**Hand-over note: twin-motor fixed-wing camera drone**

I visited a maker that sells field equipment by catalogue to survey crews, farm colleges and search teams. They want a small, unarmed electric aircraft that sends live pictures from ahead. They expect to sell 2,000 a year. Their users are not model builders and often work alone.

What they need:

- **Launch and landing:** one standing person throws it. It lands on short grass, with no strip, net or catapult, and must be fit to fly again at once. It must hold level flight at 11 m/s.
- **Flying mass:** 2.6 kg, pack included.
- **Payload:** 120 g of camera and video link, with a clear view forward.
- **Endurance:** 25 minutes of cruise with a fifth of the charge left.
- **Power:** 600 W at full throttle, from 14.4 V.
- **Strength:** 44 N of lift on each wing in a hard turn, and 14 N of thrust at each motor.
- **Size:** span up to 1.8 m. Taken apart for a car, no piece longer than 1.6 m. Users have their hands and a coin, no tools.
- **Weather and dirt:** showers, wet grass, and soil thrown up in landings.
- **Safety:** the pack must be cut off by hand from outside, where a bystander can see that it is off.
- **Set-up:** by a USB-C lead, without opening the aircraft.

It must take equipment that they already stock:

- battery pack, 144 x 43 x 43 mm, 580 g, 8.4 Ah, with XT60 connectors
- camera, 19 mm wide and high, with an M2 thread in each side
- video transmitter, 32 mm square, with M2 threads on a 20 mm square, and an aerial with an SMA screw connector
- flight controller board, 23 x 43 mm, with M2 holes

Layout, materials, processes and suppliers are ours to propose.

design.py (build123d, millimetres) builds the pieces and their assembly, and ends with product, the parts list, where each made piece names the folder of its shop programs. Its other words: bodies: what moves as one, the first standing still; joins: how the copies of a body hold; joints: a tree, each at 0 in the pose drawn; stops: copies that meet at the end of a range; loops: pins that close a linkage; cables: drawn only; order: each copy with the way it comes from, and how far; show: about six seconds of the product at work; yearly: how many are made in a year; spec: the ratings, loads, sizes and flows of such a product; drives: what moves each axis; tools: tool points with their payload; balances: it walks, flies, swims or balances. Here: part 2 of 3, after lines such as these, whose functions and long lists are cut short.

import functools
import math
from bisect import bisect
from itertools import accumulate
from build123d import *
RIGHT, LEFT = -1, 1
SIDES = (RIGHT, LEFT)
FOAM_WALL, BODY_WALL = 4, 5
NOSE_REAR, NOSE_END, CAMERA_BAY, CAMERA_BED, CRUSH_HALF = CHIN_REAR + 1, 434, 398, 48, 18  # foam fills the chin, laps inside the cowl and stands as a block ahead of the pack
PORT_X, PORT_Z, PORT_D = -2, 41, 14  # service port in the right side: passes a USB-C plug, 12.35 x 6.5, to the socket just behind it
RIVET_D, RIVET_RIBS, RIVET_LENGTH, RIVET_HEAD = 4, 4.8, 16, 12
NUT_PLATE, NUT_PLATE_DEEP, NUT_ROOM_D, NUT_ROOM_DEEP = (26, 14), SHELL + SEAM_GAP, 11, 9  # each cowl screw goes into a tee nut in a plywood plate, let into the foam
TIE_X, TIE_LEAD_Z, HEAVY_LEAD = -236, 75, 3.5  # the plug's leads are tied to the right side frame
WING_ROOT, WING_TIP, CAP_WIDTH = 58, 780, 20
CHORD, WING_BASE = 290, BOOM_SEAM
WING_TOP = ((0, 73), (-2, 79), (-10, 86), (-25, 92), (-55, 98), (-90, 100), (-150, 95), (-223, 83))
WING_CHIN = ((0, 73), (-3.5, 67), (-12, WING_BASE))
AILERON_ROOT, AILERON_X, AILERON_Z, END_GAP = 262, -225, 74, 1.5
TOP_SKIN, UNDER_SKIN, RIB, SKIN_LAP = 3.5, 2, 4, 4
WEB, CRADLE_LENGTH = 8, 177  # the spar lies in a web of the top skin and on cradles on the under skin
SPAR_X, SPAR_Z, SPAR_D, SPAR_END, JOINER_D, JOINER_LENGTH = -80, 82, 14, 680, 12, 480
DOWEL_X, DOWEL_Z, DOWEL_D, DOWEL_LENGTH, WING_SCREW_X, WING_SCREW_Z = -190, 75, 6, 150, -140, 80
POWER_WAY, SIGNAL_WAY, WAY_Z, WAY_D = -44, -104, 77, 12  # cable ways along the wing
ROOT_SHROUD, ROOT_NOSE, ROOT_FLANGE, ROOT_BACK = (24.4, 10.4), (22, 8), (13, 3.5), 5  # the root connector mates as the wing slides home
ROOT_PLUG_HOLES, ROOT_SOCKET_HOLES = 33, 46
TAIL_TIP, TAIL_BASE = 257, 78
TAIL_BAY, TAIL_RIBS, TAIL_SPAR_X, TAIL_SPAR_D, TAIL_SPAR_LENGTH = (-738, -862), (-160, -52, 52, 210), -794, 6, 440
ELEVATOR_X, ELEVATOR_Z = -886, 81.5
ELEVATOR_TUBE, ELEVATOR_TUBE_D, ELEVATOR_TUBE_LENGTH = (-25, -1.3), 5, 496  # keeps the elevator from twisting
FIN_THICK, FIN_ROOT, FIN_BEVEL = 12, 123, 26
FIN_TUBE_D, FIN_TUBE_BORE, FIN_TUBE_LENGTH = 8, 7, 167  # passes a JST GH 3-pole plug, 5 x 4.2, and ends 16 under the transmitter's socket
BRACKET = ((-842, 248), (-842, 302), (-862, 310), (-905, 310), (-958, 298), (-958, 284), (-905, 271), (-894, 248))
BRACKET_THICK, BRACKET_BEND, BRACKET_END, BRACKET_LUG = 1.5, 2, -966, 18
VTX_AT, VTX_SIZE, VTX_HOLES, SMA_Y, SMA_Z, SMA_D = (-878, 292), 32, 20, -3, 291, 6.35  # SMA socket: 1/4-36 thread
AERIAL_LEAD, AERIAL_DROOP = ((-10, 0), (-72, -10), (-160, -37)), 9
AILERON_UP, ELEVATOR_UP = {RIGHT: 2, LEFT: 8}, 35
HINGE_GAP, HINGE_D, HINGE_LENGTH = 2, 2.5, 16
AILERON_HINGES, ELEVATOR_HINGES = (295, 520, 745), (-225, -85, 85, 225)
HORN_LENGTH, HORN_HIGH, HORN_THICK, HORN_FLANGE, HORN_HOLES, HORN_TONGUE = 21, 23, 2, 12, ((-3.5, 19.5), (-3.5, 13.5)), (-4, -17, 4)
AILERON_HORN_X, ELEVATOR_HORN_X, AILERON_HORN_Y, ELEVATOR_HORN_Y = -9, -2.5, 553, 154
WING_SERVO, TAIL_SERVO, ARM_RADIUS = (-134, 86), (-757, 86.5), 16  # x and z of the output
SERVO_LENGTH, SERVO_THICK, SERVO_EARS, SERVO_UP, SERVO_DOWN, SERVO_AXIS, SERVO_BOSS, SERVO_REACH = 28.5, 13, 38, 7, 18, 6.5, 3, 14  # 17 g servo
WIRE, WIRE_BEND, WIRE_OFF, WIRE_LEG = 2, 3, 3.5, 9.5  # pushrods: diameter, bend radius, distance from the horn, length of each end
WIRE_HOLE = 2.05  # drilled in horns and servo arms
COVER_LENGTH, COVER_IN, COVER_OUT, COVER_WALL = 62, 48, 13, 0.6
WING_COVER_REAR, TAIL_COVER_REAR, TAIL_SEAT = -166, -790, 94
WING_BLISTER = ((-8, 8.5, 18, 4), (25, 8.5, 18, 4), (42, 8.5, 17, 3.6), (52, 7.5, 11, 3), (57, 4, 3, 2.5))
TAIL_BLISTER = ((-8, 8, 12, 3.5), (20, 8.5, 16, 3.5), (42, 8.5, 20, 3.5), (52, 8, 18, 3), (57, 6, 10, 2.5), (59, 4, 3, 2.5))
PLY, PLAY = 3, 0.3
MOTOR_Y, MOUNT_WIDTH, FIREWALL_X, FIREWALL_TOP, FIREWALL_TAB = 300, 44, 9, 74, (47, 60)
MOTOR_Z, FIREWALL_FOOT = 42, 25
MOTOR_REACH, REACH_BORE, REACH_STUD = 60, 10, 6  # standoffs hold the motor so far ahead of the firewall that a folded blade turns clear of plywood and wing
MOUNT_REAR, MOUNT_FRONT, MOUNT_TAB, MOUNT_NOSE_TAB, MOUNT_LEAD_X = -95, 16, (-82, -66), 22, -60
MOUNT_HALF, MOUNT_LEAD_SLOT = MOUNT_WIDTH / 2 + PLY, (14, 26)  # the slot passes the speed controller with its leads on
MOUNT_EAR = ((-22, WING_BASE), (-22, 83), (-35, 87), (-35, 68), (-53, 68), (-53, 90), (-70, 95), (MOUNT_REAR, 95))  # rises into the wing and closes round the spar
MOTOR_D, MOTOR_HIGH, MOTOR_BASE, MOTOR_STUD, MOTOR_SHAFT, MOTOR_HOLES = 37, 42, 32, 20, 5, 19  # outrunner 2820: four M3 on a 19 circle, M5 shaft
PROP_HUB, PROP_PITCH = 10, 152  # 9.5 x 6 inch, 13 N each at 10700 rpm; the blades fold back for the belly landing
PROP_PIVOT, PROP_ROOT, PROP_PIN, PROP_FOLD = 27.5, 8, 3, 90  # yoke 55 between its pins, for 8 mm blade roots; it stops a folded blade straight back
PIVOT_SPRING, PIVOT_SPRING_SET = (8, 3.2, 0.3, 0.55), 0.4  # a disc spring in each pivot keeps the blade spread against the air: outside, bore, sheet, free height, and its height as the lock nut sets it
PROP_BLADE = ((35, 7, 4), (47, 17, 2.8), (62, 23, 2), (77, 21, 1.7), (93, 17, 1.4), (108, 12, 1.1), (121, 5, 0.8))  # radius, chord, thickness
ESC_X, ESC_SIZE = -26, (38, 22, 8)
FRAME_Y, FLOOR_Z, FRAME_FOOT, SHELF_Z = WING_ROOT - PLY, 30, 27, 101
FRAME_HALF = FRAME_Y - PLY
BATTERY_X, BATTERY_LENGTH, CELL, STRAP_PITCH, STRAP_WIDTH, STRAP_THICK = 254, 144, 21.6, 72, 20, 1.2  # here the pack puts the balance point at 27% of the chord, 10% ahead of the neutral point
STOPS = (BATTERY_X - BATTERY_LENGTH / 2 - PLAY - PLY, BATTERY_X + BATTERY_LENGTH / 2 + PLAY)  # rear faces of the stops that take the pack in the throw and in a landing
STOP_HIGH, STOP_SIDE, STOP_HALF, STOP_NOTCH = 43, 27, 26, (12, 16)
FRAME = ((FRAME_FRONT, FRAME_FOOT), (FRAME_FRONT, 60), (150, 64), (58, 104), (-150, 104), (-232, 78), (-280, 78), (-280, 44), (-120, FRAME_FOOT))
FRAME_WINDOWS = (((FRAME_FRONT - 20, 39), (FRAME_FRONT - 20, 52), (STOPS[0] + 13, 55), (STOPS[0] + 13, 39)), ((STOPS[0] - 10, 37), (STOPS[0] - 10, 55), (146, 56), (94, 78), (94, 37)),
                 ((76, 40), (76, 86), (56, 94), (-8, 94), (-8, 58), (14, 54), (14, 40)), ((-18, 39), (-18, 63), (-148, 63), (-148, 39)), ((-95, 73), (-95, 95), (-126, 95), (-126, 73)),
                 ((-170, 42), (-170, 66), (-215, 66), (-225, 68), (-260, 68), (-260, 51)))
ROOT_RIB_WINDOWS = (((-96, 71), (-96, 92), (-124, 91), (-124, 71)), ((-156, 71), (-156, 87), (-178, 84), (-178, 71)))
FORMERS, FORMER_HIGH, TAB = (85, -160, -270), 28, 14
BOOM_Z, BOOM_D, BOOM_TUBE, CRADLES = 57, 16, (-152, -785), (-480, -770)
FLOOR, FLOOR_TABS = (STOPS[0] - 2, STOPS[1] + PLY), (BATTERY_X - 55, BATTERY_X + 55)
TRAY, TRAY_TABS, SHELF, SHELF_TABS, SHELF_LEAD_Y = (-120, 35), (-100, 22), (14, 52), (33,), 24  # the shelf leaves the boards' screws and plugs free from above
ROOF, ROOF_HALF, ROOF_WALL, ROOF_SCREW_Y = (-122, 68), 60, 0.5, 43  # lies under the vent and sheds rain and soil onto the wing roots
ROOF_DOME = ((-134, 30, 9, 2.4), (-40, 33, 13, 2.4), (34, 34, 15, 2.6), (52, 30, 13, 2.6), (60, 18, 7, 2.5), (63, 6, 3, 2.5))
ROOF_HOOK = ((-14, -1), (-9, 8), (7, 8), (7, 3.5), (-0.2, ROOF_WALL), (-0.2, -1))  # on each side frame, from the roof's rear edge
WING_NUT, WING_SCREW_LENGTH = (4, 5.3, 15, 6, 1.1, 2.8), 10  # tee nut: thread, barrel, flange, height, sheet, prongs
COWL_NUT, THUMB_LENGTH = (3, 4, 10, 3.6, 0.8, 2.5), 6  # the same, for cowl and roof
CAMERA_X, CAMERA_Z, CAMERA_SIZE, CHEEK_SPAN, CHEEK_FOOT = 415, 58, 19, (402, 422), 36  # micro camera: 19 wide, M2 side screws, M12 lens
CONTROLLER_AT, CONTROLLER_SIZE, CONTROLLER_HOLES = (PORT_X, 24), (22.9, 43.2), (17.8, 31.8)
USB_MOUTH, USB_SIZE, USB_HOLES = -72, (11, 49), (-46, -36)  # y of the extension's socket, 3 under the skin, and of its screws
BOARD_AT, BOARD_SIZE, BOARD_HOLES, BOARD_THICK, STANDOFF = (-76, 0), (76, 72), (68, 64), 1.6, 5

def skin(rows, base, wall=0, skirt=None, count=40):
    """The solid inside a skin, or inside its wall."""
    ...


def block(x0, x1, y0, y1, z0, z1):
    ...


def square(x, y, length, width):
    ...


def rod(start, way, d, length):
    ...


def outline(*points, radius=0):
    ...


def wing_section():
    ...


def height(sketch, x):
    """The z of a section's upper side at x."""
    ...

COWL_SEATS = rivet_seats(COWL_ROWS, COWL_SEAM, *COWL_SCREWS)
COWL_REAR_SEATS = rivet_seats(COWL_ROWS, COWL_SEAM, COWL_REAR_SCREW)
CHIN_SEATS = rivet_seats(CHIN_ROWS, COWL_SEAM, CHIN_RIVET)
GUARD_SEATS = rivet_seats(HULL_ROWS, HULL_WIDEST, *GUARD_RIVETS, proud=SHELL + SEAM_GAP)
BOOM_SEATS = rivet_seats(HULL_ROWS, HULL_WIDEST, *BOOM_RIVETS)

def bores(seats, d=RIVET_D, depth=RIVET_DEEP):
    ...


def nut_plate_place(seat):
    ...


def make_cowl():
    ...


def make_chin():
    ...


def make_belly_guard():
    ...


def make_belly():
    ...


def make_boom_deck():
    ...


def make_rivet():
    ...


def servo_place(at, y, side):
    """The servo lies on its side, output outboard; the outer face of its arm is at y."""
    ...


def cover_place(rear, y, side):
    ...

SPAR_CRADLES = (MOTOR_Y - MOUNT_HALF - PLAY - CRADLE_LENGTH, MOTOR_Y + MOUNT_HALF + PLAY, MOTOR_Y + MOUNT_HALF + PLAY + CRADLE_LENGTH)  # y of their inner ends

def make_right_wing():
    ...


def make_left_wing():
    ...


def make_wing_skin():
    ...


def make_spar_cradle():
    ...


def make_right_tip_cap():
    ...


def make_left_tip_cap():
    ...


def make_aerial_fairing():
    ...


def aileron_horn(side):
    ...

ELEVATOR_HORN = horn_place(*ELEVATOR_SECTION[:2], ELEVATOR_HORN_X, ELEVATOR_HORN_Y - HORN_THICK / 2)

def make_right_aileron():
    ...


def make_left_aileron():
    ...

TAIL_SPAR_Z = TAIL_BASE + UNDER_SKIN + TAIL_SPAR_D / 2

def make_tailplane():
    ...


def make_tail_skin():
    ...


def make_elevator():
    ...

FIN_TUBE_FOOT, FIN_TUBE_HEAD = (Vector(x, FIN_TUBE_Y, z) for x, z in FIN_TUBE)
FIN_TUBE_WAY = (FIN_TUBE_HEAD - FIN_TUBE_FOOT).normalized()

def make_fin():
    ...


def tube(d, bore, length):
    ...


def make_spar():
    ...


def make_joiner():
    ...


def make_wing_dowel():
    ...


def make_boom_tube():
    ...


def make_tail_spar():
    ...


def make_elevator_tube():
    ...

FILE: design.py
def make_fin_tube():
    return tube(FIN_TUBE_D, FIN_TUBE_BORE, FIN_TUBE_LENGTH)


# ---------------------------------------------------------------- plywood

def slot(x, y, length, upright=False):
    """The opening for a tab."""
    sizes = (length + PLAY, PLY + PLAY)
    return outline(*square(x, y, *(sizes[::-1] if upright else sizes)))


def holes(*spots):
    """Round holes, each as x, y and diameter."""
    return [Pos(x, y) * Face(Wire.make_circle(d / 2)) for x, y, d in spots]


def tee_nut_hole(nut, x=0, y=0, turn=0):
    """The hole for a tee nut's barrel, with a slit for each prong."""
    _, barrel, flange, _, thick, _ = nut
    with BuildSketch() as hole:
        with Locations((x, y)):
            Circle(barrel / 2 + 0.1)
            for angle in (turn, turn + 90):
                Rectangle(flange - 0.4, thick + 0.2, rotation=angle)
    return hole.sketch


def root_connector_openings(own, other):
    """The connector's window, the holes for one half's screws, and room for the heads of the other half's."""
    return [outline(*square(POWER_WAY, WAY_Z, *(size + 2 * PLAY for size in ROOT_SHROUD)), radius=1),
            *holes(*((POWER_WAY + way * pitch / 2, WAY_Z, d) for way in SIDES for pitch, d in ((own, 2.2), (other, 4.6))))]


def make_side_frame():
    with BuildPart() as frame:
        with BuildSketch():
            add(outline(*FRAME, radius=4))
            with Locations((ROOF[0], SHELF_Z + PLY)):
                Polygon(*ROOF_HOOK[::-1], align=None)
            add([outline(*window, radius=5) for window in FRAME_WINDOWS], mode=Mode.SUBTRACT)
            add([slot(x, FLOOR_Z + PLY / 2, TAB) for x in FLOOR_TABS + TRAY_TABS] + [slot(x, SHELF_Z + PLY / 2, TAB) for x in SHELF_TABS], mode=Mode.SUBTRACT)
            add([slot(x, BOOM_Z, TAB, True) for x in FORMERS] + [slot(x + PLY / 2, FLOOR_Z + PLY + STOP_SIDE / 2, TAB, True) for x in STOPS], mode=Mode.SUBTRACT)
            add(holes((SPAR_X, SPAR_Z, JOINER_D + 0.1), (DOWEL_X, DOWEL_Z, DOWEL_D + 0.2), (WING_SCREW_X, WING_SCREW_Z, WING_NUT[1] + 0.5), (PORT_X, PORT_Z, PORT_D + 1)), mode=Mode.SUBTRACT)
            add(root_connector_openings(ROOT_SOCKET_HOLES, ROOT_PLUG_HOLES), mode=Mode.SUBTRACT)
        extrude(amount=PLY)
    return frame.part


def make_former():
    with BuildPart() as former:
        with BuildSketch():
            Rectangle(2 * FRAME_HALF, FORMER_HIGH)
            Rectangle(2 * FRAME_Y, TAB)
            Circle(BOOM_D / 2 + 0.1, mode=Mode.SUBTRACT)
            with GridLocations(58, 0, 2, 1):
                SlotOverall(32, FORMER_HIGH - 12, mode=Mode.SUBTRACT)
        extrude(amount=PLY)
    return former.part


def make_battery_stop():
    with BuildPart() as stop:
        with BuildSketch():
            with Locations((0, STOP_SIDE / 2)):
                Rectangle(2 * FRAME_HALF, STOP_SIDE)
                Rectangle(2 * FRAME_Y, TAB)
                with GridLocations(STOP_HALF + FRAME_HALF - 2, 0, 2, 1):
                    RectangleRounded(16, 13, 4, mode=Mode.SUBTRACT)
            Rectangle(2 * STOP_HALF, STOP_HIGH, align=(Align.CENTER, Align.MIN))
            with Locations((0, STOP_HIGH)):
                Rectangle(*STOP_NOTCH, align=(Align.CENTER, Align.MAX), mode=Mode.SUBTRACT)  # for the pack's leads
        extrude(amount=PLY)
    return stop.part


def make_nut_plate():
    with BuildPart() as plate:
        with BuildSketch():
            RectangleRounded(*NUT_PLATE, 2)
            add(tee_nut_hole(COWL_NUT, turn=45), mode=Mode.SUBTRACT)
        extrude(amount=PLY)
    return plate.part


def panel(span, tabs):
    """Plan view of a plate between the side frames, with its tabs."""
    with BuildSketch() as plate:
        with Locations((sum(span) / 2, 0)):
            Rectangle(span[1] - span[0], 2 * FRAME_HALF)
        with Locations(*[(x, 0) for x in tabs]):
            Rectangle(TAB, 2 * FRAME_Y)
    return plate.sketch


def make_battery_floor():
    with BuildPart() as floor:
        with BuildSketch():
            add(panel(FLOOR, FLOOR_TABS))
            with Locations((BATTERY_X, 0)):
                with GridLocations(STRAP_PITCH, 2 * CELL + 2, 2, 2):
                    RectangleRounded(STRAP_WIDTH + 2, PLY + 0.5, 1, mode=Mode.SUBTRACT)
                with GridLocations(0, 74, 1, 2):
                    SlotOverall(BATTERY_LENGTH - 20, 14, mode=Mode.SUBTRACT)
                RectangleRounded(BATTERY_LENGTH - 30, 12, 5, mode=Mode.SUBTRACT)
        extrude(amount=PLY)
    return floor.part


BOARD_POSTS = square(*CONTROLLER_AT, *CONTROLLER_HOLES) + square(*BOARD_AT, *BOARD_HOLES) + [(PORT_X, y) for y in USB_HOLES]


def make_tray():
    with BuildPart() as tray:
        with BuildSketch():
            add(panel(TRAY, TRAY_TABS))
            with Locations(*BOARD_POSTS):
                Circle(1.2, mode=Mode.SUBTRACT)
            with Locations(BOARD_AT):
                RectangleRounded(BOARD_HOLES[0] - 14, 80, 8, mode=Mode.SUBTRACT)
            with Locations((PORT_X, -14)):
                RectangleRounded(56, 30, 8, mode=Mode.SUBTRACT)
        extrude(amount=PLY)
    return tray.part


def make_shelf():
    with BuildPart() as shelf:
        with BuildSketch():
            add(panel(SHELF, SHELF_TABS))
            add([tee_nut_hole(COWL_NUT, sum(SHELF) / 2, side * ROOF_SCREW_Y) for side in SIDES], mode=Mode.SUBTRACT)
            with Locations((sum(SHELF) / 2, SHELF_LEAD_Y)):
                Circle(6, mode=Mode.SUBTRACT)
        extrude(amount=PLY)
    return shelf.part


def make_camera_cheek():
    rear, front = CHEEK_SPAN
    with BuildPart() as cheek:
        with BuildSketch():
            Polygon((rear, CHEEK_FOOT), (front, CHEEK_FOOT), (front, CAMERA_Z), (CAMERA_X - 7, CAMERA_Z), (rear, CAMERA_BED), align=None)
            with Locations((CAMERA_X, CAMERA_Z)):
                Circle(7)
                Circle(1.2, mode=Mode.SUBTRACT)
        extrude(amount=PLY)
    return cheek.part


def make_root_rib():
    over = lambda x: (x, round(height(wing_section(), x), 1))
    rear = AILERON_X + HINGE_GAP + 1
    with BuildPart() as rib:
        with BuildSketch():
            with BuildLine():
                ThreePointArc(*WING_CHIN[::-1])
                ThreePointArc(*WING_TOP[:3])
                for xs in ((-10, -24, -40), (-40, -80, -120), (-120, -170, rear)):
                    ThreePointArc(*map(over, xs))
                Polyline(over(rear), (rear, WING_BASE), WING_CHIN[-1])
            make_face()
            add(holes((SPAR_X, SPAR_Z, SPAR_D + 0.2), (DOWEL_X, DOWEL_Z, DOWEL_D + PLAY)) + [tee_nut_hole(WING_NUT, WING_SCREW_X, WING_SCREW_Z)], mode=Mode.SUBTRACT)
            add(root_connector_openings(ROOT_PLUG_HOLES, ROOT_SOCKET_HOLES) + [outline(*window, radius=4) for window in ROOT_RIB_WINDOWS], mode=Mode.SUBTRACT)
        extrude(amount=PLY)
    return rib.part


MOUNT_DECK_Z = WING_BASE - PLY


def make_mount_side():
    with BuildPart() as plate:
        with BuildSketch():
            with BuildLine():
                Polyline(WING_CHIN[-1], *MOUNT_EAR, (MOUNT_REAR, 57), (-2, 37), (5, FIREWALL_FOOT), (MOUNT_FRONT, FIREWALL_FOOT), (MOUNT_FRONT, 70))
                ThreePointArc((MOUNT_FRONT, 70), (9, 78), (-2, 83))
                Line((-2, 83), (-3, 80.6))
                ThreePointArc((-3, 80.6), (0.3, 73), (-3.2, 66.7))  # hooks over the leading edge
                ThreePointArc((-3.2, 66.7), (-7.4, 64.4), WING_CHIN[-1])
            make_face()
            add(outline((-3, 60), (-62, 59.5), (-3, 45), radius=1.5), mode=Mode.SUBTRACT)
            add(slot(FIREWALL_X + PLY / 2, sum(FIREWALL_TAB) / 2, FIREWALL_TAB[1] - FIREWALL_TAB[0], True), mode=Mode.SUBTRACT)
            add([slot(sum(MOUNT_TAB) / 2, MOUNT_DECK_Z + PLY / 2, MOUNT_TAB[1] - MOUNT_TAB[0]), *holes((SPAR_X, SPAR_Z, SPAR_D + 0.2))], mode=Mode.SUBTRACT)
        extrude(amount=PLY)
    return plate.part


def make_firewall():
    with BuildPart() as wall:
        with BuildSketch():
            with Locations((0, (FIREWALL_FOOT + FIREWALL_TOP) / 2)):
                Rectangle(MOUNT_WIDTH, FIREWALL_TOP - FIREWALL_FOOT)
            with Locations((0, sum(FIREWALL_TAB) / 2)):
                Rectangle(MOUNT_WIDTH + 2 * PLY, FIREWALL_TAB[1] - FIREWALL_TAB[0])
            add(slot(0, MOUNT_DECK_Z + PLY / 2, MOUNT_NOSE_TAB), mode=Mode.SUBTRACT)
            with Locations((0, MOTOR_Z)):
                Circle(4, mode=Mode.SUBTRACT)
                with PolarLocations(MOTOR_HOLES / 2, 4, 45):
                    Circle(1.6, mode=Mode.SUBTRACT)
                with Locations((0, 13.5)):
                    SlotOverall(14, 5, mode=Mode.SUBTRACT)  # for the motor's three leads
        extrude(amount=PLY)
    return wall.part


def make_mount_deck():
    with BuildPart() as deck:
        with BuildSketch():
            for rear, front, width in ((MOUNT_REAR, FIREWALL_X, MOUNT_WIDTH), (*MOUNT_TAB, MOUNT_WIDTH + 2 * PLY), (0, FIREWALL_X + PLY, MOUNT_NOSE_TAB)):
                with Locations(((rear + front) / 2, 0)):
                    Rectangle(front - rear, width)
            with Locations((MOUNT_LEAD_X, 0)):
                RectangleRounded(*MOUNT_LEAD_SLOT, 3, mode=Mode.SUBTRACT)
        extrude(amount=PLY)
    return deck.part


# ---------------------------------------------------------------- motors and propellers

UP = (Align.CENTER, Align.CENTER, Align.MIN)
STATOR_D, STATOR_HIGH, MOTOR_FOOT, BEARING_D, BEARING_WIDE = 28, 20, 4, 11, 5
BEARING_TUBE, BLADE_EYE = MOTOR_HIGH - 4, 4.5
MOTOR_SCREWS = [(MOTOR_HOLES / 2 * math.cos(a), MOTOR_HOLES / 2 * math.sin(a)) for a in map(math.radians, (45, 135, 225, 315))]


def make_motor_base():
    with BuildPart() as base:
        with BuildSketch():
            Circle(MOTOR_BASE / 2)
            with PolarLocations(MOTOR_BASE / 2, 4):
                Circle(5.5, mode=Mode.SUBTRACT)
            with Locations(*MOTOR_SCREWS):
                Circle(1.5, mode=Mode.SUBTRACT)
        extrude(amount=MOTOR_FOOT)
        Cylinder(BEARING_D / 2 + 1.5, BEARING_TUBE, align=UP)
        Cylinder(BEARING_D / 2 - 1, BEARING_TUBE, align=UP, mode=Mode.SUBTRACT)
        with Locations((0, 0, 0), (0, 0, BEARING_TUBE - BEARING_WIDE - 1)):
            Cylinder(BEARING_D / 2, BEARING_WIDE + 1, align=UP, mode=Mode.SUBTRACT)
    return base.part


def make_motor_windings():
    with BuildPart() as stator:
        with Locations((0, 0, MOTOR_HIGH / 2)):
            Cylinder(STATOR_D / 2, STATOR_HIGH)
            Cylinder(STATOR_D / 2 - 1, STATOR_HIGH + 7)
            Cylinder(BEARING_D / 2 + 1.5, MOTOR_HIGH, mode=Mode.SUBTRACT)
            with PolarLocations(STATOR_D * 0.44, 12):
                Box(STATOR_D / 4, 1.2, MOTOR_HIGH, mode=Mode.SUBTRACT)
    return stator.part


def make_motor_bearing():
    return tube(BEARING_D, MOTOR_SHAFT + 0.06, BEARING_WIDE)


def make_motor_bell():
    with BuildPart() as bell:
        with BuildSketch(Plane.XZ):
            with BuildLine():
                Polyline((STATOR_D / 2 + 0.3, MOTOR_FOOT + 0.5), (MOTOR_D / 2, MOTOR_FOOT + 0.5), (MOTOR_D / 2, MOTOR_HIGH - 5), (MOTOR_D / 2 - 3, MOTOR_HIGH - 1.5), (7, MOTOR_HIGH - 1), (7, MOTOR_HIGH),
                         (MOTOR_SHAFT / 2, MOTOR_HIGH), (MOTOR_SHAFT / 2, MOTOR_HIGH + MOTOR_STUD - 0.5), (MOTOR_SHAFT / 2 - 0.5, MOTOR_HIGH + MOTOR_STUD), (0, MOTOR_HIGH + MOTOR_STUD),
                         (0, 0.1), (3.5, 0.1), (3.5, 0.9), (MOTOR_SHAFT / 2, 0.9),  # the circlip behind the rear bearing
                         (MOTOR_SHAFT / 2, BEARING_TUBE - 0.9), (3.5, BEARING_TUBE - 0.9), (3.5, MOTOR_HIGH - 3), (STATOR_D / 2 + 0.3, MOTOR_HIGH - 3.5), close=True)
            make_face()
        revolve()
        with BuildSketch(Plane.XY.offset(BEARING_TUBE)):
            with PolarLocations(11, 6):
                RectangleRounded(5.5, 7, 1.5)
        extrude(amount=4, mode=Mode.SUBTRACT)
    return bell.part


def make_motor_standoff():
    """Stands on the firewall at z = 0; its stud goes into the motor's base."""
    with BuildPart() as standoff:
        add(hexagon(5.5, MOTOR_REACH))
        add(rod((0, 0, -1), (0, 0, 1), 3, REACH_BORE + 1), mode=Mode.SUBTRACT)
        add(rod((0, 0, MOTOR_REACH - 1), (0, 0, 1), 3, REACH_STUD + 1))
    return standoff.part


def make_propeller_yoke():
    cheek, end = PROP_ROOT / 2 + 2, PROP_HUB / 2
    with BuildPart() as yoke:
        with BuildSketch(Plane.YZ):
            with Locations((0, end)):
                SlotCenterToCenter(2 * PROP_PIVOT, PROP_HUB)
        extrude(amount=cheek, both=True)
        Cylinder(7, PROP_HUB, align=UP)
        Cylinder(MOTOR_SHAFT / 2 + 0.03, PROP_HUB, align=UP, mode=Mode.SUBTRACT)
        for way in SIDES:
            add(block(-way * PROP_ROOT / 2, way * (PROP_ROOT / 2 + PIVOT_SPRING_SET), way * (PROP_PIVOT - BLADE_EYE - 0.05), way * (PROP_PIVOT + PROP_HUB), -1, PROP_HUB + 1), mode=Mode.SUBTRACT)
            add([rod((x, way * PROP_PIVOT, end), (1, 0, 0), d, length) for x, d, length in ((-cheek, PROP_PIN, 2 * cheek), (cheek, 5.5, 2), (-cheek - 2, 5.5, 2))])  # pivot screw and lock nut
    return yoke.part


def make_pivot_spring_washer():
    """Unloaded; its rim presses the blade's root against the far cheek of the yoke."""
    outside, bore, sheet, free = PIVOT_SPRING
    with BuildPart() as disc:
        with BuildSketch(Plane.XZ):
            Polygon((outside / 2, -free), (outside / 2, sheet - free), (bore / 2, 0), (bore / 2, -sheet), align=None)
        revolve()
    return disc.part


def make_right_blade():
    """About its pivot. Two square corners stop it against the yoke, when it is spread and when it is folded straight back."""
    cuts = []
    for radius, chord, thick in PROP_BLADE:
        twist = min(math.degrees(math.atan(PROP_PITCH / (2 * math.pi * radius))), 38)
        faces = [Edge.make_three_point_arc((-chord / 2, 0), (0, bulge * thick), (chord / 2, 0)) for bulge in (-0.7, 0.3)]
        cuts.append(Plane((0, radius - PROP_PIVOT, 0), x_dir=(1, 0, 0), z_dir=(0, 1, 0)).location * Rot(0, 0, twist) * Wire(faces))
    with BuildPart() as blade:
        with BuildSketch(Plane.YZ):
            Circle(BLADE_EYE)
            Polygon((-BLADE_EYE, 0), (0, 0), (0, -BLADE_EYE), (BLADE_EYE, -BLADE_EYE), (10, -3.4), (10, 4), (0, BLADE_EYE), (-BLADE_EYE, BLADE_EYE), align=None)
            Circle(PROP_PIN / 2 + 0.03, mode=Mode.SUBTRACT)
        extrude(amount=PROP_ROOT / 2, both=True)
        add(Solid.make_loft(cuts))
    return blade.part


def make_left_blade():
    with BuildPart() as blade:
        add(make_right_blade())
        mirror(about=Plane.YZ, mode=Mode.REPLACE)
    return blade.part


def make_speed_controller():
    with BuildPart() as controller:
        Box(*ESC_SIZE, align=UP)
        fillet(controller.edges().filter_by(Axis.X), 2)
    return controller.part


# ---------------------------------------------------------------- servos and linkages

SERVO_MIDDLE = SERVO_AXIS - SERVO_LENGTH / 2
SPLINE_D, SPLINE_TOP = 4.8, SERVO_REACH - 1.2  # 21-tooth servo spline, drawn without its teeth


def make_servo_case():
    with BuildPart() as case:
        with Locations((SERVO_MIDDLE, 0, -SERVO_DOWN)):
            Box(SERVO_LENGTH, SERVO_THICK, SERVO_UP + SERVO_DOWN, align=UP)
        fillet(case.edges().filter_by(Axis.Z), 0.6)
        with BuildSketch():
            with Locations((SERVO_MIDDLE, 0)):
                RectangleRounded(SERVO_EARS, SERVO_THICK, 1)
                with GridLocations(SERVO_EARS - 4.5, 0, 2, 1):
                    Circle(1, mode=Mode.SUBTRACT)
        extrude(amount=2.5)
        with BuildSketch(Plane.XY.offset(SERVO_UP)):
            Circle(5.8)
            with Locations((-6.6, 0)):
                Circle(2.8)
        extrude(amount=SERVO_BOSS)
        with Locations((0, 0, SERVO_UP + SERVO_BOSS)):
            Hole(SPLINE_D / 2 + 0.05, 5)
    return case.part


def make_servo_output():
    with BuildPart() as output:
        with Locations((0, 0, SERVO_UP + SERVO_BOSS - 5)):
            Cylinder(SPLINE_D / 2, SPLINE_TOP - SERVO_UP - SERVO_BOSS + 5, align=UP)
    return output.part


def make_servo_arm():
    low = SERVO_UP + SERVO_BOSS + 0.5
    with BuildPart() as arm:
        with BuildSketch(Plane.XY.offset(SERVO_REACH - HORN_THICK)):
            Polygon((3.2, 0), (2.3, ARM_RADIUS), (-2.3, ARM_RADIUS), (-3.2, 0), align=None)
            with Locations((0, ARM_RADIUS)):
                Circle(2.3)
            with Locations(*[(0, ARM_RADIUS - k * 4) for k in range(3)]):
                Circle(WIRE_HOLE / 2, mode=Mode.SUBTRACT)  # drilled out to suit the pushrod
        extrude(amount=HORN_THICK)
        with Locations((0, 0, low)):
            Cylinder(3.6, SERVO_REACH - low, align=UP)
            Cylinder(SPLINE_D / 2, SPLINE_TOP - low, align=UP, mode=Mode.SUBTRACT)
        with Locations((0, 0, SERVO_REACH)):
            Cylinder(1.8, 1, align=UP)  # its screw
    return arm.part


@functools.cache
def horn_moulding():
    front, rear, deep = HORN_TONGUE
    with BuildPart() as horn:
        with BuildSketch(Plane.XZ):
            add(outline((0, 0), (0, HORN_HIGH), (-HORN_LENGTH, HORN_HIGH), (-HORN_LENGTH, 0), (rear, 0), (rear, -deep), (front, -deep), (front, 0), radius=0.8))
        extrude(amount=HORN_THICK / 2, both=True)
        with Locations((-HORN_LENGTH / 2, 0, 0)):
            Box(HORN_LENGTH, HORN_FLANGE, 1.5, align=UP)
    return horn.part


HORN_SEATS = [Plane((x, HORN_THICK / 2, z), z_dir=(0, 1, 0)) for x, z in HORN_HOLES]


def make_horn():
    with BuildPart() as horn:
        add(horn_moulding())
        add(bores(HORN_SEATS, WIRE_HOLE, 2 * HORN_THICK), mode=Mode.SUBTRACT)
    return horn.part


def make_hinge_fork():
    with BuildPart() as fork:
        with BuildSketch(Plane.XZ):
            Circle(1.7)
            with Locations((HINGE_GAP / 2, 0)):
                Rectangle(HINGE_GAP, 2)
        extrude(amount=1.5, both=True)
        Box(2 * HINGE_GAP - 0.4, 1.2, 4, mode=Mode.SUBTRACT)
        Cylinder(0.5, 3, rotation=(90, 0, 0))
        add(rod((HINGE_GAP - 0.2, 0, 0), (1, 0, 0), HINGE_D, HINGE_LENGTH - 1))
        chamfer(fork.edges().group_by(Axis.X)[-1], 0.6)
    return fork.part


def make_hinge_eye():
    with BuildPart() as eye:
        with BuildSketch(Plane.XZ):
            Circle(1.6)
            with Locations((-HINGE_GAP / 2, 0)):
                Rectangle(HINGE_GAP, 2)
            Circle(0.55, mode=Mode.SUBTRACT)
        extrude(amount=0.5, both=True)
        add(rod((0.1 - HINGE_GAP, 0, 0), (-1, 0, 0), HINGE_D, HINGE_LENGTH - 1))
        chamfer(eye.edges().group_by(Axis.X)[0], 0.6)
    return eye.part


class Linkage:
    """Servo arm, pushrod and horn of one control surface, in the side view; angles are about +y."""

    def __init__(self, hinge, horn, hole, servo, y, side, up):
        self.hinge, self.horn, self.hole, self.side, self.up = Vector(hinge[0], 0, hinge[1]), horn, hole, side, up
        self.servo, self.y = Vector(servo[0], side * y, servo[1]), side * y
        self.length = round((self.eye(0) - self.servo - Vector(0, 0, ARM_RADIUS)).length)
        self.angle = self.arm(up)
        self.surface = Pos(self.hinge) * Rot(0, up, 0)
        self.pin = self.servo + Vector(0, 0, ARM_RADIUS).rotate(Axis.Y, self.angle)
        self.rod = Location(Plane(self.pin + Vector(0, side * WIRE_OFF, 0), x_dir=self.eye(up) - self.pin, z_dir=(0, -side, 0)))
        self.case = servo_place(servo, y, side)
        self.output = self.case * Rot(0, 0, side * self.angle + 90 * (1 + side))
        self.collars = [self.rod * Pos(x, 0, WIRE_OFF + HORN_THICK + 0.3) * Rot(0, 0, 90 * (1 + side)) for x in (0, self.length)]

    def eye(self, up):
        at = (Pos(self.hinge) * Rot(0, up, 0) * self.horn * Pos(self.hole[0], 0, self.hole[1])).position
        return Vector(at.X, self.y, at.Z)

    def arm(self, up):
        """The servo arm's angle from upright when the surface is raised by up."""
        to = self.eye(up) - self.servo
        return math.degrees(math.atan2(to.X, to.Z) + math.acos((ARM_RADIUS ** 2 + to.length ** 2 - self.length ** 2) / (2 * ARM_RADIUS * to.length)))


AILERONS = {side: Linkage((AILERON_X, AILERON_Z), aileron_horn(side), HORN_HOLES[0], WING_SERVO, AILERON_HORN_Y, side, AILERON_UP[side]) for side in SIDES}
ELEVATOR = Linkage((ELEVATOR_X, ELEVATOR_Z), ELEVATOR_HORN, HORN_HOLES[1], TAIL_SERVO, ELEVATOR_HORN_Y, LEFT, ELEVATOR_UP)
LINKAGES = (AILERONS[RIGHT], AILERONS[LEFT], ELEVATOR)


def pushrod(length):
    with BuildPart() as wire:
        with BuildLine():
            FilletPolyline((0, 0, WIRE_LEG), (0, 0, 0), (length, 0, 0), (length, 0, WIRE_LEG), radius=WIRE_BEND)
        with BuildSketch(Plane.XY.offset(WIRE_LEG)):
            Circle(WIRE / 2)
        sweep()
    return wire.part


def make_aileron_rod():
    return pushrod(AILERONS[RIGHT].length)


def make_elevator_rod():
    return pushrod(ELEVATOR.length)


RING_D, RING_WIDE, GRUB_D, GRUB_LENGTH = 6, 3.5, 2, 3  # DIN 705 for a 2 mm rod


def make_rod_collar():
    with BuildPart() as ring:
        add(tube(RING_D, WIRE + 0.04, RING_WIDE))
        add(rod((0, 0, RING_WIDE / 2), (0, 1, 0), GRUB_D, RING_D), mode=Mode.SUBTRACT)
    return ring.part


def make_grub_screw():
    with BuildPart() as grub:
        with Locations((0, 0, -GRUB_LENGTH)):
            Cylinder(GRUB_D / 2, GRUB_LENGTH, align=UP)
        chamfer(grub.edges().group_by(Axis.Z)[0], 0.24)
        with BuildSketch():
            RegularPolygon(0.45, 6, major_radius=False)
        extrude(amount=-1.2, mode=Mode.SUBTRACT)
    return grub.part


def servo_cover(blister, side):
    with BuildPart() as cover:
        add(block(0, COVER_LENGTH, side * COVER_OUT, -side * COVER_IN, 0, COVER_WALL))
        add(skin(blister, 0, 0, -1, 16))
        add(block(0, COVER_LENGTH, -60, 60, 0, 30), mode=Mode.INTERSECT)
        add(skin(blister, 0, COVER_WALL, -2, 16), mode=Mode.SUBTRACT)
    return cover.part


def make_right_servo_cover():
    return servo_cover(WING_BLISTER, RIGHT)


def make_left_servo_cover():
    return servo_cover(WING_BLISTER, LEFT)


def make_tail_servo_cover():
    return servo_cover(TAIL_BLISTER, LEFT)


# ---------------------------------------------------------------- electrics

BRACKET_Y = FIN_THICK / 2
VTX_SCREWS = square(*VTX_AT, VTX_HOLES, VTX_HOLES)


def make_transmitter_bracket():
    (_, top), (_, bottom) = BRACKET[4:6]
    far, lug = BRACKET_Y + BRACKET_THICK, BRACKET_END + BRACKET_THICK
    with BuildPart() as bracket:
        with BuildSketch(Plane.XZ.offset(-far)):
            Polygon(*BRACKET, align=None)
            with Locations(*VTX_SCREWS):
                Circle(1.2, mode=Mode.SUBTRACT)
        extrude(amount=BRACKET_THICK)
        with BuildSketch(Plane.XY.offset(bottom)) as bend:
            Polygon((BRACKET[4][0], far), (BRACKET_END, far), (BRACKET_END, far - BRACKET_LUG), (lug, far - BRACKET_LUG), (lug, BRACKET_Y), (BRACKET[4][0], BRACKET_Y), align=None)
            fillet(bend.vertices().sort_by_distance((BRACKET_END, far, 0))[0], BRACKET_BEND + BRACKET_THICK)
            fillet(bend.vertices().sort_by_distance((lug, BRACKET_Y, 0))[0], BRACKET_BEND)
        extrude(amount=top - bottom)
        add(rod((BRACKET_END - 1, SMA_Y, SMA_Z), (1, 0, 0), SMA_D + 0.15, 4), mode=Mode.SUBTRACT)
    return bracket.part


def make_video_transmitter():
    with BuildPart() as unit:
        with BuildSketch():
            RectangleRounded(VTX_SIZE, VTX_SIZE, 2)
        extrude(amount=15)
        with Locations((0, 0, 8)):  # fins of the heat sink, under the fan
            with GridLocations(0, 4, 1, 7):
                Box(VTX_SIZE, 2.2, 7, align=UP, mode=Mode.SUBTRACT)
        with BuildSketch(Plane.XY.offset(15)):
            RectangleRounded(VTX_SIZE - 2, VTX_SIZE - 2, 3)
            Circle(VTX_SIZE / 2 - 2.5, mode=Mode.SUBTRACT)
            Circle(7)
            with PolarLocations(9.5, 7):
                Rectangle(7, 3, rotation=25)
            with GridLocations(24, 24, 2, 2):
                Circle(1.4, mode=Mode.SUBTRACT)
        extrude(amount=7)
        with GridLocations(VTX_HOLES, VTX_HOLES, 2, 2):
            Cylinder(1, 5, align=UP, mode=Mode.SUBTRACT)
    return unit.part


def hexagon(flats, high, bore=0):
    with BuildPart() as nut:
        Cylinder(0.58 * flats, high, align=UP)
        chamfer(nut.edges().filter_by(GeomType.CIRCLE), 0.08 * flats)
        with BuildSketch():
            RegularPolygon(flats / 2, 6, major_radius=False)
        extrude(amount=high, mode=Mode.INTERSECT)
        if bore:
            Hole(bore / 2)
    return nut.part


SMA_BARREL, SMA_NUT = 11, 2


def make_aerial_socket():
    with BuildPart() as socket:
        with Locations((0, 0, -2)):
            add(hexagon(8, 2))
        with Locations((0, 0, -7)):
            Cylinder(1.8, 5, align=UP)
        Cylinder(SMA_D / 2, SMA_BARREL, align=UP)
    return socket.part


def make_socket_nut():
    return hexagon(8, SMA_NUT, SMA_D)


AERIAL_AT = Vector(BRACKET_END + BRACKET_THICK - SMA_BARREL, SMA_Y, SMA_Z)
BLADE_PLACE = Pos(AERIAL_LEAD[2][0], 0, AERIAL_LEAD[2][1]) * Rot(0, -AERIAL_DROOP, 0)


def make_aerial_lead():
    with BuildPart() as lead:
        with BuildLine(Plane.XZ):
            Spline((-3, 0), *AERIAL_LEAD[1:], tangents=((-1, 0), (-math.cos(math.radians(AERIAL_DROOP)), -math.sin(math.radians(AERIAL_DROOP)))), tangent_scalars=(1, 1))
        with BuildSketch(Plane.YZ.offset(-3)):
            Circle(2.2)
        sweep()
        with Locations(Location((5, 0, 0), (0, -90, 0))):
            add(hexagon(8, 9))
        add(rod((0, 0, 0), (-1, 0, 0), 6, -AERIAL_LEAD[0][0]))
        add(rod((0, 0, 0), (1, 0, 0), SMA_D, 6), mode=Mode.SUBTRACT)
        add(rod((0, 0, 0), (1, 0, 0), 7, 16).moved(BLADE_PLACE))
    return lead.part


def make_aerial_blade():
    half = ((0, 11), (-39, 11), (-24, 23), (-30, 29), (-52, 11), (-52, 3), (-9, 3))
    with BuildPart() as blade:
        with BuildSketch(Plane.XZ):
            with Locations((0, -7)):
                Polygon(*half, *((x, -z) for x, z in half[::-1]), align=None)
        extrude(amount=2, both=True)
        with BuildSketch(Plane.XZ):
            with Locations((0, -7)):
                Polygon((-2, 9), (-22, 9), (-26, 23), (-50, 9), (-50, -9), (-26, -23), (-22, -9), (-2, -9), align=None)
        extrude(amount=0.5, both=True)
    return blade.part


def make_camera():
    with BuildPart() as camera:
        Box(15, CAMERA_SIZE, CAMERA_SIZE)
        fillet(camera.edges().filter_by(Axis.X), 2)
        add([rod((0, 0, 0), (1, 0, 0), 12, 18), rod((15, 0, 0), (1, 0, 0), 15, 8)])
        chamfer(camera.edges().group_by(Axis.X)[-1], 0.8)
        add(rod((22, 0, 0), (1, 0, 0), 10, 1), mode=Mode.SUBTRACT)
        add([rod((0, side * CAMERA_SIZE / 2, 0), (0, -side, 0), 2, 4) for side in SIDES], mode=Mode.SUBTRACT)
    return camera.part


def make_lens():
    with BuildPart() as lens:
        add(rod((22, 0, 0), (1, 0, 0), 10, 2))
        fillet(lens.edges().group_by(Axis.X)[-1], 1.8)
    return lens.part


def make_battery():
    with BuildPart() as pack:
        with BuildSketch(Plane.YZ):
            with GridLocations(CELL, CELL, 2, 2):
                Circle(CELL / 2)
            RectangleRounded(2 * CELL - 6, 2 * CELL - 6, 8)
        extrude(amount=BATTERY_LENGTH / 2, both=True)
    return pack.part

def make_battery_strap():
    with BuildPart() as strap:
        for grow, mode in ((STRAP_THICK, Mode.ADD), (0, Mode.SUBTRACT)):
            with BuildSketch(Plane.YZ) as loop:
                with Locations((0, -PLY / 2)):
                    Rectangle(2 * (CELL + grow), 2 * (CELL + grow) + PLY)
                fillet(loop.vertices().group_by(Axis.Y)[-1], CELL / 2 + grow)
            extrude(amount=STRAP_WIDTH / 2, both=True, mode=mode)
    return strap.part


PLUG_LENGTH, PLUG_SLEEVE = 24, 40


def make_battery_plug():
    with BuildPart() as plug:
        with Locations((PLUG_LENGTH / 2, 0, 0)):
            Box(PLUG_LENGTH, 8, 16)
        chamfer(plug.edges().filter_by(Axis.X).group_by(Axis.Z)[-1], 2.5)
        add(block(PLUG_LENGTH - 8, PLUG_LENGTH, -3, 3, -7, 5), mode=Mode.SUBTRACT)
    return plug.part


def make_battery_socket():
    with BuildPart() as socket:
        with Locations((PLUG_LENGTH + PLUG_SLEEVE / 2, 0, 0)):
            Box(PLUG_SLEEVE, 9, 17)
        fillet(socket.edges().filter_by(Axis.X), 3)
        chamfer(socket.faces().sort_by(Axis.X)[-1].edges(), 2)
        add(block(PLUG_LENGTH - 8, PLUG_LENGTH, -3.03, 3.03, -7, 5))
    return socket.part


TIE_LEAD_Y = HEAVY_LEAD / 2 + 0.1 - FRAME_HALF


def make_cable_tie():
    """Round the top bar of the right side frame and both leads of the battery plug."""
    low, high, inner = FRAME_WINDOWS[-1][3][1], TIE_LEAD_Z + HEAVY_LEAD + 0.4, TIE_LEAD_Y + HEAVY_LEAD / 2 + 0.1
    with BuildPart() as tie:
        with BuildSketch(Plane.YZ):
            with Locations(((inner - FRAME_Y) / 2, (low + high) / 2)):
                RectangleRounded(inner + FRAME_Y + 2.4, high - low + 2.4, 1.5)
                Rectangle(inner + FRAME_Y, high - low, mode=Mode.SUBTRACT)
        extrude(amount=1.8, both=True)
        add(block(-3.1, 3.1, inner, inner + 4.6, low, low + 6.4))
    return tie.part


def root_connector(pitch, nose, hollow=None):
    """One half: its flange lies on the plywood at z = 0, and its nose reaches through both plates."""
    high, thick = ROOT_FLANGE
    with BuildPart() as half:
        with BuildSketch():
            RectangleRounded(pitch + 6, high, 2)
            with GridLocations(pitch, 0, 2, 1):
                Circle(1, mode=Mode.SUBTRACT)
        extrude(amount=-thick)
        with BuildSketch(Plane.XY.offset(-thick)):
            RectangleRounded(*ROOT_SHROUD, 2)
        extrude(amount=-ROOT_BACK)
        with BuildSketch():
            RectangleRounded(*nose, 2)
            if hollow:
                RectangleRounded(*hollow, 2, mode=Mode.SUBTRACT)
        extrude(amount=2 * PLY - PLAY)
        chamfer(half.edges().group_by(Axis.Z)[-1], 0.4)
    return half.part


def make_root_plug():
    return root_connector(ROOT_PLUG_HOLES, ROOT_SHROUD, [size + 0.2 for size in ROOT_NOSE])


def make_root_socket():
    return root_connector(ROOT_SOCKET_HOLES, ROOT_NOSE)


def make_rain_roof():
    with BuildPart() as roof:
        add(block(*ROOF, -ROOF_HALF, ROOF_HALF, 0, ROOF_WALL))
        add(skin(ROOF_DOME, 0, 0, -1, 30))
        add(block(*ROOF, -100, 100, 0, 30), mode=Mode.INTERSECT)
        add([skin(ROOF_DOME, 0, ROOF_WALL, -2, 30), *bores(ROOF_SEATS, depth=3)], mode=Mode.SUBTRACT)
    return roof.part


ROOF_SEATS = [Plane((sum(SHELF) / 2, side * ROOF_SCREW_Y, ROOF_WALL)) for side in SIDES]


def make_usb_extension():
    width, length = USB_SIZE
    with BuildPart() as board:
        with BuildSketch():
            with Locations((0, USB_MOUTH + 1 + length / 2)):
                RectangleRounded(width, length, 1)
            with Locations(*[(0, y) for y in USB_HOLES]):
                Circle(1.1, mode=Mode.SUBTRACT)
        extrude(amount=BOARD_THICK)
        for shell, mode, deep in (((8.94, 3.2), Mode.ADD, 7.3), ((8.34, 2.56), Mode.SUBTRACT, 6.2)):  # USB-C socket
            with BuildSketch(Plane.XZ.offset(-USB_MOUTH)):
                with Locations((0, BOARD_THICK + 1.55)):
                    SlotOverall(*shell)
            extrude(amount=-deep, mode=mode)
        add(block(-3, 3, USB_MOUTH + length - 5, USB_MOUTH + length, BOARD_THICK, BOARD_THICK + 3))  # 1.0 mm socket for the lead to the flight controller
    return board.part


def make_flight_controller():
    length, width = CONTROLLER_SIZE
    with BuildPart() as board:
        with BuildSketch():
            RectangleRounded(length, width, 1.5)
            with GridLocations(*CONTROLLER_HOLES, 2, 2):
                Circle(1.1, mode=Mode.SUBTRACT)
        extrude(amount=BOARD_THICK)
        with Locations((0, 0, BOARD_THICK)):
            for x, y, size in ((0, -5, (10, 10, 1.4)), (0, 7, (9, 5, 1.2)), (-3, 12.5, (3, 3, 1)), (3, 12.5, (2.5, 2.5, 1)),  # processor, video overlay, gyro, barometer
                               (0, 2.5 - width / 2, (12, 5, 3))):  # socket for the power board
                with Locations((x, y)):
                    Box(*size, align=UP)
            with GridLocations(length - 4.5, 12, 2, 2):
                Box(4.5, 9, 3, align=UP)  # 1.0 mm sockets: camera, satellite receiver, USB extension, radio receiver
    return board.part


def make_satellite_receiver():
    with BuildPart() as module:
        with BuildSketch():
            RectangleRounded(28, 28, 2)
        extrude(amount=5)
        with BuildSketch(Plane.XY.offset(5)):
            RectangleRounded(25, 25, 3)
        extrude(amount=4)
    return module.part


RECEIVER_PLACE = Pos(-22, WING_TIP - FOAM_WALL, 110) * Rot(0, -45, 0)


def make_radio_receiver():
    with BuildPart() as module:
        add(block(-9, 9, -3.5, 0, -5.5, 5.5))
        fillet(module.edges().filter_by(Axis.Y), 1)
        with BuildLine(Plane.XZ.offset(2)):  # its aerial, which lies in an arc
            JernArc((9, 0), (1, 0), 13, -110)
        with BuildSketch(Plane.YZ.offset(9)):
            with Locations((-2, 0)):
                Circle(0.75)
        sweep()
    return module.part


def make_power_board():
    with BuildPart() as board:
        with BuildSketch():
            RectangleRounded(*BOARD_SIZE, 3)
            with GridLocations(*BOARD_HOLES, 2, 2):
                Circle(1.1, mode=Mode.SUBTRACT)
        extrude(amount=BOARD_THICK)
    return board.part


# ---------------------------------------------------------------- standard parts

def screw(d, length, head, high):
    with BuildPart() as part:
        Cylinder(head / 2, high, align=UP)
        fillet(part.edges().group_by(Axis.Z)[-1], high * 0.55)
        with Locations((0, 0, high)):
            Box(d, d / 4, high, mode=Mode.SUBTRACT)
            Box(d / 4, d, high, mode=Mode.SUBTRACT)
        with Locations((0, 0, -length)):
            Cylinder(d / 2, length, align=UP)
        chamfer(part.edges().group_by(Axis.Z)[0], 0.12 * d)
    return part.part


def tee_nut(d, barrel, flange, high, thick, prong):
    """The flange seats on the wood at z = 0; the barrel and four prongs go into it along -z."""
    r = flange / 2
    with BuildPart() as spike:
        with BuildSketch(Plane.XZ):
            Polygon((0.6 * r, thick), (r - 0.3, thick), (r - 0.3, 0), (r - 0.8, -prong), (0.6 * r, 0), align=None)
        extrude(amount=thick / 2, both=True)
    with BuildPart() as nut:
        Cylinder(r, thick, align=UP)
        with PolarLocations(0, 4):
            add(spike.part)
        with Locations((0, 0, thick - high)):
            Cylinder(barrel / 2, high, align=UP)
        Cylinder(d / 2, 3 * high, mode=Mode.SUBTRACT)
    return nut.part


def make_wing_tee_nut():
    return tee_nut(*WING_NUT)


def make_cowl_tee_nut():
    return tee_nut(*COWL_NUT)


def make_thumb_screw():
    with BuildPart() as thumb:
        with BuildSketch(Plane.XZ):
            with BuildLine():
                Polyline((RIVET_HEAD / 2, 1.2), (RIVET_HEAD / 2, 0), (1.5, 0), (1.5, 0.4 - THUMB_LENGTH), (1.1, -THUMB_LENGTH), (0, -THUMB_LENGTH), (0, 2.5))
                TangentArc((0, 2.5), (RIVET_HEAD / 2, 1.2), tangent=(1, 0))
            make_face()
        revolve()
        with Locations((0, 0, 1.3)):
            Box(RIVET_HEAD, 1.6, 2, align=UP, mode=Mode.SUBTRACT)
    return thumb.part


def make_wing_screw():
    with BuildPart() as bolt:
        Cone(4, 3.5, 4.6, align=UP)
        with BuildSketch(Plane.XZ):
            Polygon((2, 0.9), (8.4, 4.4), (10, 7.2), (9, 9.6), (6.7, 10.5), (4.2, 9.4), (1, 4.2), align=None)
            mirror(about=Plane.YZ)
        extrude(amount=1, both=True)
        with Locations((0, 0, -WING_SCREW_LENGTH)):
            Cylinder(2, WING_SCREW_LENGTH, align=UP)
        chamfer(bolt.edges().group_by(Axis.Z)[0], 0.4)
    return bolt.part


def make_propeller_nut():
    with BuildPart() as nut:
        add(hexagon(8, 4.7))
        with Locations((0, 0, 4.7)):
            Cone(3.75, 3.2, 1.5, align=UP)
        Hole(MOTOR_SHAFT / 2)
    return nut.part


def washer(bore, outside, thick):
    with BuildPart() as ring:
        Cylinder(outside / 2, thick, align=UP)
        Hole(bore / 2)
    return ring.part


# ---------------------------------------------------------------- places

def facing(at, way):
    return Location(Plane(at, z_dir=way))


def side_view(y):
    """Stands a plate that is drawn as a side view with its middle at y."""
    return Location(Plane.XZ.offset(-y - PLY / 2))


def end_view(x, y=0, z=0):
    """Stands a plate that is drawn as seen from the nose with its rear face at x."""
    return Pos(x, y, z) * Location(Plane.YZ)


MOTORS = {side: Pos(FIREWALL_X + PLY + MOTOR_REACH, side * MOTOR_Y, MOTOR_Z) * Rot(0, 90, 0) for side in SIDES}
HINGES = [(link, y) for link, ys in zip(LINKAGES, ([-y for y in AILERON_HINGES], AILERON_HINGES, ELEVATOR_HINGES)) for y in ys]
RIVET_SEATS = CHIN_SEATS + GUARD_SEATS + BOOM_SEATS
SCREW_SEATS = COWL_SEATS + COWL_REAR_SEATS
BLADES = {side: [MOTORS[side] * Rot(0, 0, turn) * Pos(0, PROP_PIVOT, MOTOR_HIGH + PROP_HUB / 2) for turn in (0, 180)] for side in SIDES}
ROOT_PLUGS, ROOT_SOCKETS = ({side: Location(Plane((POWER_WAY, side * y, WAY_Z), x_dir=(1, 0, 0), z_dir=(0, way * side, 0))) for side in SIDES} for y, way in ((WING_ROOT, -1), (FRAME_HALF, 1)))
ROOF_PLACE = Pos(Z=SHELF_Z + PLY)
WASHER = 0.5
FLOOR_TOP = FLOOR_Z + PLY
BOARD_Z = FLOOR_TOP + STANDOFF

if __name__ == "__main__":
    side_frame, former, cheek, root_rib, mount_side, firewall, mount_deck = make_side_frame(), make_former(), make_camera_cheek(), make_root_rib(), make_mount_side(), make_firewall(), make_mount_deck()
    wing_skin, spar, rivet, strap, controller = make_wing_skin(), make_spar(), make_rivet(), make_battery_strap(), make_speed_controller()
    motor_base, windings, bearing, bell, propeller_nut, propeller_washer = make_motor_base(), make_motor_windings(), make_motor_bearing(), make_motor_bell(), make_propeller_nut(), washer(5.3, 10, 1)
    servo_case, servo_output, servo_arm, horn, aileron_rod, rod_collar = make_servo_case(), make_servo_output(), make_servo_arm(), make_horn(), make_aileron_rod(), make_rod_collar()
    grub, fork, eye, wing_nut, wing_screw, standoff = make_grub_screw(), make_hinge_fork(), make_hinge_eye(), make_wing_tee_nut(), make_wing_screw(), hexagon(4, STANDOFF, 2)
    nut_plate, cowl_nut, thumb_screw, stop, cradle = make_nut_plate(), make_cowl_tee_nut(), make_thumb_screw(), make_battery_stop(), make_spar_cradle()
    yoke, right_blade, left_blade, root_plug, root_socket = make_propeller_yoke(), make_right_blade(), make_left_blade(), make_root_plug(), make_root_socket()
    m2x4, m2x5, m2x6, m3x8 = screw(2, 4, 4, 1.6), screw(2, 5, 4, 1.6), screw(2, 6, 4, 1.6), screw(3, 8, 5.6, 2.4)
    motor_washer, motor_spring, wing_spring, pivot_spring = washer(3.2, 7, WASHER), washer(3.2, 7, WASHER), washer(4.3, 9, WASHER), make_pivot_spring_washer()
    motor_standoff = make_motor_standoff()
    assembly = Compound(children=[
        make_belly(),  # Belly-1
        make_boom_deck(),  # Boom deck-1
        make_cowl(),  # Cowl-1
        make_chin(),  # Chin-1
        make_belly_guard(),  # Belly guard-1
        *[seat.location * rivet for seat in RIVET_SEATS],  # Rivet
        *[nut_plate_place(seat) * nut_plate for seat in SCREW_SEATS],  # Nut plate
        *[nut_plate_place(seat) * Rot(180, 0, 45) * cowl_nut for seat in SCREW_SEATS],  # Cowl tee nut
        *[seat.location * thumb_screw for seat in SCREW_SEATS],  # Cowl screw
        ROOF_PLACE * make_rain_roof(),  # Rain roof-1
        *[facing((seat.origin.X, seat.origin.Y, SHELF_Z), (0, 0, -1)) * cowl_nut for seat in ROOF_SEATS],  # Roof tee nut
        *[ROOF_PLACE * seat.location * thumb_screw for seat in ROOF_SEATS],  # Roof screw
        *[side_view(side * (FRAME_Y - PLY / 2)) * side_frame for side in SIDES],  # Side frame
        *[end_view(x - PLY / 2, z=BOOM_Z) * former for x in FORMERS],  # Former
        Pos(Z=FLOOR_Z) * make_battery_floor(),  # Battery floor-1
        *[end_view(x, z=FLOOR_TOP) * stop for x in STOPS],  # Battery stop
        Pos(Z=FLOOR_Z) * make_tray(),  # Tray-1
        Pos(Z=SHELF_Z) * make_shelf(),  # Shelf-1
        *[side_view(side * (CAMERA_SIZE + PLY) / 2) * cheek for side in SIDES],  # Camera cheek
        end_view(BOOM_TUBE[1], z=BOOM_Z) * make_boom_tube(),  # Boom tube-1
        facing((SPAR_X, -JOINER_LENGTH / 2, SPAR_Z), (0, 1, 0)) * make_joiner(),  # Joiner-1
        facing((DOWEL_X, -DOWEL_LENGTH / 2, DOWEL_Z), (0, 1, 0)) * make_wing_dowel(),  # Wing dowel-1
        make_right_wing(),  # Right wing-1
        make_left_wing(),  # Left wing-1
        Pos(Z=WING_BASE + UNDER_SKIN) * Rot(180, 0, 0) * wing_skin,  # Wing skin-1
        Pos(Z=WING_BASE) * wing_skin,  # Wing skin-2
        *[facing((SPAR_X, side * FRAME_Y, SPAR_Z), (0, side, 0)) * spar for side in SIDES],  # Spar
        *[side_view(side * (FRAME_Y + PLY / 2)) * root_rib for side in SIDES],  # Root rib
        *[Location(Plane.XZ) * Pos(SPAR_X, SPAR_Z, -max(side * y, side * (y + CRADLE_LENGTH))) * cradle for side in SIDES for y in SPAR_CRADLES],  # Spar cradle
        *[facing((WING_SCREW_X, side * WING_ROOT, WING_SCREW_Z), (0, side, 0)) * wing_nut for side in SIDES],  # Wing tee nut
        *[facing((WING_SCREW_X, side * FRAME_HALF, WING_SCREW_Z), (0, -side, 0)) * wing_spring for side in SIDES],  # Wing lock washer
        *[facing((WING_SCREW_X, side * (FRAME_HALF - WASHER), WING_SCREW_Z), (0, -side, 0)) * wing_screw for side in SIDES],  # Wing screw
        *[ROOT_PLUGS[side] * root_plug for side in SIDES],  # Root plug
        *[ROOT_PLUGS[side] * Pos(way * ROOT_PLUG_HOLES / 2, 0, PLY) * m2x6 for side in SIDES for way in SIDES],  # Root plug screw
        *[ROOT_SOCKETS[side] * root_socket for side in SIDES],  # Root socket
        *[ROOT_SOCKETS[side] * Pos(way * ROOT_SOCKET_HOLES / 2, 0, PLY) * m2x6 for side in SIDES for way in SIDES],  # Root socket screw
        make_right_tip_cap(),  # Right tip cap-1
        make_left_tip_cap(),  # Left tip cap-1
        make_aerial_fairing(),  # Aerial fairing-1
        AILERONS[RIGHT].surface * make_right_aileron(),  # Right aileron-1
        AILERONS[LEFT].surface * make_left_aileron(),  # Left aileron-1
        make_tailplane(),  # Tailplane-1
        Pos(Z=TAIL_BASE) * make_tail_skin(),  # Tail skin-1
        facing((TAIL_SPAR_X, -TAIL_SPAR_LENGTH / 2, TAIL_SPAR_Z), (0, 1, 0)) * make_tail_spar(),  # Tail spar-1
        ELEVATOR.surface * make_elevator(),  # Elevator-1
        ELEVATOR.surface * facing((ELEVATOR_TUBE[0], -ELEVATOR_TUBE_LENGTH / 2, ELEVATOR_TUBE[1]), (0, 1, 0)) * make_elevator_tube(),  # Elevator tube-1
        make_fin(),  # Fin-1
        facing(FIN_TUBE_FOOT + FIN_TUBE_WAY * 2, FIN_TUBE_WAY) * make_fin_tube(),  # Fin tube-1
        *[Pos(link.hinge) * Pos(Y=y) * fork for link, y in HINGES],  # Hinge fork
        *[link.surface * Pos(Y=y) * eye for link, y in HINGES],  # Hinge eye
        *[link.case * servo_case for link in LINKAGES],  # Servo case
        *[link.output * servo_output for link in LINKAGES],  # Servo output
        *[link.output * servo_arm for link in LINKAGES],  # Servo arm
        *[link.surface * link.horn * horn for link in LINKAGES],  # Horn
        *[AILERONS[side].rod * aileron_rod for side in SIDES],  # Aileron rod
        ELEVATOR.rod * make_elevator_rod(),  # Elevator rod-1
        *[place * rod_collar for link in LINKAGES for place in link.collars],  # Rod collar
        *[place * facing((0, WIRE / 2 + GRUB_LENGTH, RING_WIDE / 2), (0, 1, 0)) * grub for link in LINKAGES for place in link.collars],  # Grub screw
        cover_place(WING_COVER_REAR, AILERON_HORN_Y, RIGHT) * make_right_servo_cover(),  # Right servo cover-1
        cover_place(WING_COVER_REAR, AILERON_HORN_Y, LEFT) * make_left_servo_cover(),  # Left servo cover-1
        cover_place(TAIL_COVER_REAR, ELEVATOR_HORN_Y, LEFT) * make_tail_servo_cover(),  # Tail servo cover-1
        *[side_view(side * MOTOR_Y + way * (MOUNT_WIDTH + PLY) / 2) * mount_side for side in SIDES for way in SIDES],  # Mount side
        *[end_view(FIREWALL_X, side * MOTOR_Y) * firewall for side in SIDES],  # Firewall
        *[Pos(0, side * MOTOR_Y, MOUNT_DECK_Z) * mount_deck for side in SIDES],  # Mount deck
        *[MOTORS[side] * motor_base for side in SIDES],  # Motor base
        *[MOTORS[side] * windings for side in SIDES],  # Motor windings
        *[MOTORS[side] * Pos(Z=z) * bearing for side in SIDES for z in (1, BEARING_TUBE - BEARING_WIDE - 1)],  # Motor bearing
        *[MOTORS[side] * bell for side in SIDES],  # Motor bell
        *[MOTORS[side] * Pos(x, y, -MOTOR_REACH) * motor_standoff for side in SIDES for x, y in MOTOR_SCREWS],  # Motor standoff
        *[MOTORS[side] * Pos(x, y, -MOTOR_REACH - PLY - WASHER) * motor_washer for side in SIDES for x, y in MOTOR_SCREWS],  # Motor washer
        *[MOTORS[side] * Pos(x, y, -MOTOR_REACH - PLY - 2 * WASHER) * motor_spring for side in SIDES for x, y in MOTOR_SCREWS],  # Motor lock washer
        *[MOTORS[side] * Pos(x, y, -MOTOR_REACH - PLY - 2 * WASHER) * Rot(180, 0, 0) * m3x8 for side in SIDES for x, y in MOTOR_SCREWS],  # Motor screw
        *[MOTORS[side] * Pos(Z=MOTOR_HIGH) * yoke for side in SIDES],  # Propeller yoke
        *[place * right_blade for place in BLADES[RIGHT]],  # Right blade
        *[place * left_blade for place in BLADES[LEFT]],  # Left blade
        *[place * facing((PROP_ROOT / 2 + PIVOT_SPRING_SET, 0, 0), (1, 0, 0)) * pivot_spring for side in SIDES for place in BLADES[side]],  # Pivot spring washer
        *[MOTORS[side] * Pos(Z=MOTOR_HIGH + PROP_HUB) * propeller_washer for side in SIDES],  # Propeller washer
        *[MOTORS[side] * Pos(Z=MOTOR_HIGH + PROP_HUB + 1) * propeller_nut for side in SIDES],  # Propeller nut
        *[Pos(ESC_X, side * MOTOR_Y, MOUNT_DECK_Z - ESC_SIZE[2]) * controller for side in SIDES],  # Speed controller
        make_transmitter_bracket(),  # Transmitter bracket-1
        Pos(VTX_AT[0], BRACKET_Y, VTX_AT[1]) * Rot(90, 0, 0) * make_video_transmitter(),  # Video transmitter-1
        *[facing((x, BRACKET_Y + BRACKET_THICK, z), (0, 1, 0)) * m2x6 for x, z in VTX_SCREWS],  # Transmitter screw
